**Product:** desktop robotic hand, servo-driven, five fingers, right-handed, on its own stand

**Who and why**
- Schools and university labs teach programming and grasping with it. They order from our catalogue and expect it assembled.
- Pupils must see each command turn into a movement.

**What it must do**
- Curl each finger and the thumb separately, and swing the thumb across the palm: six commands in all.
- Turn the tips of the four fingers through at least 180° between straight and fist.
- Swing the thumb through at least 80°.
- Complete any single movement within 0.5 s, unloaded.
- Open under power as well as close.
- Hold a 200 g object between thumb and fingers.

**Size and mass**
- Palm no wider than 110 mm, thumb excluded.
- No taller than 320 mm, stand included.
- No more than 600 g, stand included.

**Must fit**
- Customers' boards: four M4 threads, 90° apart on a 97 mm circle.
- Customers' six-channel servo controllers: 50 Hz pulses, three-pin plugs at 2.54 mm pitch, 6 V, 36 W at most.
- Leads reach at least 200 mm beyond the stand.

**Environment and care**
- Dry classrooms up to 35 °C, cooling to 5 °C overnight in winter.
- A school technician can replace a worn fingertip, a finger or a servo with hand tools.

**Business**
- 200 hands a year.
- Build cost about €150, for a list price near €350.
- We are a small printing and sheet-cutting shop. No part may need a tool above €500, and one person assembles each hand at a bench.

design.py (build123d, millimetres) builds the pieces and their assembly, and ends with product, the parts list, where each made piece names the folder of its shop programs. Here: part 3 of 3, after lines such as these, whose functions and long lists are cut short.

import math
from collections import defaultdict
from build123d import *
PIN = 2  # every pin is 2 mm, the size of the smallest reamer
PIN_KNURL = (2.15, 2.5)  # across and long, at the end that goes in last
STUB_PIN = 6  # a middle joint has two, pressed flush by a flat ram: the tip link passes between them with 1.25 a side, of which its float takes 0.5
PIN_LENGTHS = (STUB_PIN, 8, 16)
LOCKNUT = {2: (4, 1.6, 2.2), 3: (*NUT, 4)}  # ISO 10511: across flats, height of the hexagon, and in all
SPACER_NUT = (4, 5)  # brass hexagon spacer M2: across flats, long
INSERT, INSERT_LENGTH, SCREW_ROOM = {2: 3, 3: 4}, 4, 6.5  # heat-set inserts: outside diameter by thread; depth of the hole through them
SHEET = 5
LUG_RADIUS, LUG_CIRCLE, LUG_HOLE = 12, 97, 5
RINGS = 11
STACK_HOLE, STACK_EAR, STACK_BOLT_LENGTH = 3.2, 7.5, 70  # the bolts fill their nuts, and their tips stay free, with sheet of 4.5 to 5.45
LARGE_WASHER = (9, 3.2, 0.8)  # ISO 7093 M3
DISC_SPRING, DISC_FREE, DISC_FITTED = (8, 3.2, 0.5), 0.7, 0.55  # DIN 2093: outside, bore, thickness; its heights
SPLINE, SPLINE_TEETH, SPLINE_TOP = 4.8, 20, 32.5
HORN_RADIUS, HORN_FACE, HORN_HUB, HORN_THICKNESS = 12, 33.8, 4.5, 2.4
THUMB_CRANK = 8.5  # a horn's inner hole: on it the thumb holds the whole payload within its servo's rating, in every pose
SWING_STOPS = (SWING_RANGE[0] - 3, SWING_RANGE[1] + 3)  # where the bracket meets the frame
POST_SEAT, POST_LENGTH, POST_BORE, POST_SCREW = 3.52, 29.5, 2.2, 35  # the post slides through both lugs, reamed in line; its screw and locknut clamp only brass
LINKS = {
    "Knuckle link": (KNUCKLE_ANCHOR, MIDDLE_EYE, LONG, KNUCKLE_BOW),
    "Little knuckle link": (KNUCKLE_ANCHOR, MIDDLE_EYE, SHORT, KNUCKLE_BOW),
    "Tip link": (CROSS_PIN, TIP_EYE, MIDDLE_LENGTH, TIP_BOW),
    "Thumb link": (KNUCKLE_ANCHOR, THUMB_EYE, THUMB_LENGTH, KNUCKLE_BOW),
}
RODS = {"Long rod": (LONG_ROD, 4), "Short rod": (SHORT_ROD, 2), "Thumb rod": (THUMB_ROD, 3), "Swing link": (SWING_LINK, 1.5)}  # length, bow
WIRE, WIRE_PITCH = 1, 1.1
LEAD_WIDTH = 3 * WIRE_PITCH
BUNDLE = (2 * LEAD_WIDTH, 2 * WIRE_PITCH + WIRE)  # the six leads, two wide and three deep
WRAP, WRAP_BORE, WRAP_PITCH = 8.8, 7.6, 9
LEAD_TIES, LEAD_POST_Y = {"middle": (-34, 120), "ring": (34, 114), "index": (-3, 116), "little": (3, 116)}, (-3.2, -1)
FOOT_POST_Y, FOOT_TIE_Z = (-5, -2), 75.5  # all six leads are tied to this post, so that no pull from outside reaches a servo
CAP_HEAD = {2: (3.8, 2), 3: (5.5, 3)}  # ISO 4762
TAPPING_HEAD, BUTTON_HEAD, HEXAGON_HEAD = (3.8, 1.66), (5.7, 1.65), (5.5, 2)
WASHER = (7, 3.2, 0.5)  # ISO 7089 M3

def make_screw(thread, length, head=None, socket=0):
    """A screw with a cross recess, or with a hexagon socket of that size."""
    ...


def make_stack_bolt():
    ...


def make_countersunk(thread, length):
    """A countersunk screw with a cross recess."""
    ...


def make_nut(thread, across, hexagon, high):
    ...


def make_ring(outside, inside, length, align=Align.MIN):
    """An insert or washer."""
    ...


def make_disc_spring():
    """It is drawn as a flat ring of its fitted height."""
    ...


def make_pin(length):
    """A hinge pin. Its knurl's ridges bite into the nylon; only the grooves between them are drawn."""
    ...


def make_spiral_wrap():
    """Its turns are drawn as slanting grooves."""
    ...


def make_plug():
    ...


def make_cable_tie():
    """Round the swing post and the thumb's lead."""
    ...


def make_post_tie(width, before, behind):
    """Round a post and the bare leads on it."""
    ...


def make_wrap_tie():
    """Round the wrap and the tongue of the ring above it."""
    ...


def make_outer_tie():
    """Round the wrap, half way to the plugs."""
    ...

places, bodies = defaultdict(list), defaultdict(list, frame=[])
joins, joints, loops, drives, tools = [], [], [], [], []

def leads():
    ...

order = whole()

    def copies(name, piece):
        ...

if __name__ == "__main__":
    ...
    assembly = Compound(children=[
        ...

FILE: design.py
        *copies("Swing nut", make_nut(2, *LOCKNUT[2])),  # Swing nut
        *copies("Rod screw", make_screw(2, 6)),  # Rod screw
        *copies("Bracket screw", make_screw(2, 8)),  # Bracket screw
        *copies("Spacer nut", make_nut(2, *SPACER_NUT, SPACER_NUT[1])),  # Spacer nut
        *copies("Mount screw", make_screw(2, 12, TAPPING_HEAD)),  # Mount screw
        *copies("Cover screw", make_screw(2, 6)),  # Cover screw
        *copies("Thumb cover screw", make_screw(3, 6)),  # Thumb cover screw
        *copies("Long cover screw", make_screw(2, 8)),  # Long cover screw
        *copies("Shell screw", make_countersunk(2, 6)),  # Shell screw
        *copies("Post screw", make_screw(2, POST_SCREW, CAP_HEAD[2], 1.5)),  # Post screw
        *copies("Post nut", make_nut(2, *LOCKNUT[2])),  # Post nut
        *copies("Stack bolt", make_stack_bolt()),  # Stack bolt
        *copies("Stack nut", make_nut(3, *LOCKNUT[3])),  # Stack nut
        *copies("Stack washer", make_ring(*LARGE_WASHER)),  # Stack washer
        *copies("Disc spring", make_disc_spring()),  # Disc spring
        *copies("Foot screw", make_screw(3, 8, CAP_HEAD[3], 2.5)),  # Foot screw
        *copies("Wrist screw", make_screw(3, 14, BUTTON_HEAD, 2)),  # Wrist screw
        *copies("Wrist nut", make_nut(3, *LOCKNUT[3])),  # Wrist nut
        *copies("Wrist washer", make_ring(*WASHER)),  # Wrist washer
        *copies("Insert M2", make_ring(INSERT[2], 2, INSERT_LENGTH, Align.MAX)),  # Insert M2
        *copies("Insert M3", make_ring(INSERT[3], 3, INSERT_LENGTH, Align.MAX)),  # Insert M3
        *copies("Pin 2x6", make_pin(STUB_PIN)),  # Pin 2x6
        *copies("Pin 2x8", make_pin(8)),  # Pin 2x8
        *copies("Pin 2x16", make_pin(16)),  # Pin 2x16
        *copies("Spiral wrap", make_spiral_wrap()),  # Spiral wrap
        *copies("Cable tie", make_cable_tie()),  # Cable tie
        *copies("Lead tie", make_post_tie(LEAD_WIDTH, LEAD_POST_Y[1] - LEAD_POST_Y[0], WIRE)),  # Lead tie
        *copies("Foot tie", make_post_tie(*BUNDLE, FOOT_POST_Y[1] - FOOT_POST_Y[0])),  # Foot tie
        *copies("Exit tie", make_post_tie(BUNDLE[0], SHEET, BUNDLE[1])),  # Exit tie
        *copies("Wrap tie", make_wrap_tie()),  # Wrap tie
        *copies("Outer tie", make_outer_tie()),  # Outer tie
        *copies("Plug", make_plug()),  # Plug
    ])

    def made(names, material, finish):
        return {name: {"folder": name.lower().replace(" ", "_"), "material": material, "finish": finish} for name in names}

    def thread(d, pitch, x, top, depth, male=False):
        return [{"male": male, "d": d, "pitch": pitch, "from": [x, 0, top], "to": [x, 0, top - depth]}]

    servo = "metal-gear micro servo of MG90S size, 6 V 1 A, 0.27 N m, 180 degrees, with a 550 mm lead"
    product = {
        "name": "Six-servo bionic right hand on a stand",
        "yearly": 200,
        "pieces": {
            **made(["Base", *[f"Wrist ring {n}" for n in range(1, RINGS + 1)]], "acrylic", "#17181d plastic"),
            **made(["Wrist flange", "Palm frame", "Palm shell", "Swing cradle", "Knuckle mount", "Proximal", "Middle proximal", "Little proximal", "Middle segment",
                    "Tip joint", "Thumb proximal", "Thumb tip joint", "Thumb carrier", "Thumb shell"], "PA12", "#323237 plastic"),
            **made(["Fingertip", "Thumb tip"], "silicone", "#343839 plastic"),
            **made(RODS, "PLA", "#26262b plastic"),
            **made(["Back cover", "Thumb cover", "Thumb bracket"], "aluminium 5052-H32", "#1c1d21 paint"),
            **made(LINKS, "aluminium 7075-T6", "aluminium"),
            **made(["Pivot bush", "Swing post"], "brass C360", "brass"),
            "Servo": {"bought": servo, "finish": "#1b1a24 plastic", "material": "PA6", "grams": 13},
            "Servo shaft": {"bought": servo, "finish": "brass", "material": "brass C360", "grams": 1, "threads": thread(2.5, 0.45, 0, SPLINE_TOP, 5)},
            "Horn": {"bought": f"aluminium servo horn, 20 teeth, M2 holes at {THUMB_CRANK} and {HORN_RADIUS} mm", "finish": "black paint", "material": "aluminium 6061-T6", "grams": 0.7,
                     "threads": [hole for x in (THUMB_CRANK, HORN_RADIUS) for hole in thread(2, 0.4, x, HORN_FACE, HORN_THICKNESS)]},
            "Horn screw": {"bought": "ISO7045 M2.5x5"},
            "Servo screw": {"bought": "TAPPING 2x6"},
            "Lever screw": {"bought": "ISO7045 M2x10"},
            "Cradle screw": {"bought": "TAPPING 2x8"},
            "Swing screw": {"bought": "ISO7045 M2x10"},
            "Swing nut": {"bought": "ISO10511 M2"},
            "Rod screw": {"bought": "ISO7045 M2x6"},
            "Bracket screw": {"bought": "ISO7045 M2x8"},
            "Spacer nut": {"bought": f"hexagon spacer nut M2 x {SPACER_NUT[1]}, {SPACER_NUT[0]} across flats, tapped through", "finish": "brass", "material": "brass C360",
                           "grams": 0.5, "threads": thread(2, 0.4, 0, SPACER_NUT[1], SPACER_NUT[1])},
            "Mount screw": {"bought": "TAPPING 2x12"},
            "Cover screw": {"bought": "ISO7045 M2x6"},
            "Thumb cover screw": {"bought": "ISO7045 M3x6"},
            "Long cover screw": {"bought": "ISO7045 M2x8"},
            "Shell screw": {"bought": "countersunk screw with cross recess, ISO 7046 M2x6", "finish": "zinc steel", "material": "bolt steel 23MnB4", "grams": 0.2,
                            "threads": thread(2, 0.4, 0, -1.25, 4.75, male=True)},
            "Post screw": {"bought": f"ISO4762 M2x{POST_SCREW}", "finish": "blackened steel"},
            "Post nut": {"bought": "ISO10511 M2"},
            "Stack bolt": {"bought": f"ISO4017 M3x{STACK_BOLT_LENGTH}"},
            "Stack nut": {"bought": "ISO10511 M3"},
            "Stack washer": {"bought": "large washer ISO 7093 M3, 9 x 3.2 x 0.8", "finish": "zinc steel", "material": "steel DC01", "grams": 0.35},
            "Disc spring": {"bought": f"disc spring washer DIN 2093 8 x 3.2 x 0.5, {DISC_FREE} high when free, 360 N at {DISC_FITTED}", "finish": "blackened steel",
                            "material": "spring steel", "grams": 0.17},
            "Foot screw": {"bought": "ISO4762 M3x8"},
            "Wrist screw": {"bought": "ISO7380 M3x14", "finish": "zinc steel"},
            "Wrist nut": {"bought": "ISO10511 M3"},
            "Wrist washer": {"bought": "ISO7089 M3"},
            "Insert M2": {"bought": "INSERT M2x4"},
            "Insert M3": {"bought": "INSERT M3x4"},
            **{f"Pin 2x{length}": {"bought": f"knurled hinge pin for plastics {PIN} x {length}, knurl {PIN_KNURL[0]} x {PIN_KNURL[1]} at one end", "finish": "stainless steel",
                                   "material": "stainless steel 420", "grams": round(0.024 * length, 2)} for length in PIN_LENGTHS},
            "Spiral wrap": {"bought": f"spiral cable wrap {WRAP} mm outside", "finish": "#1e1e22 plastic", "material": "LDPE", "grams": 3, "flexible": True},
            **{name: {"bought": "cable tie 2.5 mm", "finish": "black plastic", "material": "PA6", "grams": 0.1, "flexible": True}
               for name in ("Cable tie", "Lead tie", "Foot tie", "Exit tie", "Wrap tie", "Outer tie")},
            "Plug": {"bought": "servo plug, 3 pins at 2.54 mm, keyed, 3 A", "finish": "black plastic", "material": "PA6", "grams": 0.4},
        },
        "bodies": bodies,
        "joins": joins,
        "joints": joints,
        "stops": [{"joint": "thumb swing", "at": angle, "between": ["Thumb bracket-1", "Palm frame-1"]} for angle in SWING_STOPS],
        "loops": loops,
        "drives": drives,
        "tools": tools,
        # One rail: 6 V and up to 6 A from the user's servo controller, which is sold apart; its supply switch is the stop.
        # Each servo holds its own driver and potentiometer, and takes 1 A at stall. Its lead (brown 0 V, red 6 V, orange 50 Hz pulse)
        # ends in a plug: 1 middle, 2 ring, 3 little, 4 index, 5 thumb swing, 6 thumb root. There are no brakes, fans or other sensors.
        # In the palm the leads run taut from tie to tie. What a lead has over lies in the wrist's bore, between the foot tie and the exit tie, and is not drawn
        "cables": leads(),
        "order": order,
        "show": [
            {"move": {"index knuckle": -31, "thumb root": -38, "thumb swing": 50}, "seconds": 1.2},
            {"move": {"middle knuckle": 60, "ring knuckle": 61, "little knuckle": 63}, "seconds": 1.2},
            {"move": {"middle knuckle": -4, "thumb swing": -35, "thumb root": -10}, "seconds": 1.2},
            {"move": {"index knuckle": 30, "middle knuckle": 60, "thumb swing": 30, "thumb root": 0}, "seconds": 1.2},
            {"move": {"index knuckle": 2.5, "middle knuckle": 0, "ring knuckle": 0, "little knuckle": 0, "thumb swing": 0}, "seconds": 1.4},
        ],
        "spec": {"grams": 457, "volts": 6, "watts": 36, "mates": [["Base-1", f"PCD {LUG_CIRCLE}"]],
                 "loads": [{"joint": drive["joint"], "newton_metres": drive["peak"]} for drive in drives]},  # each servo stalled
    }
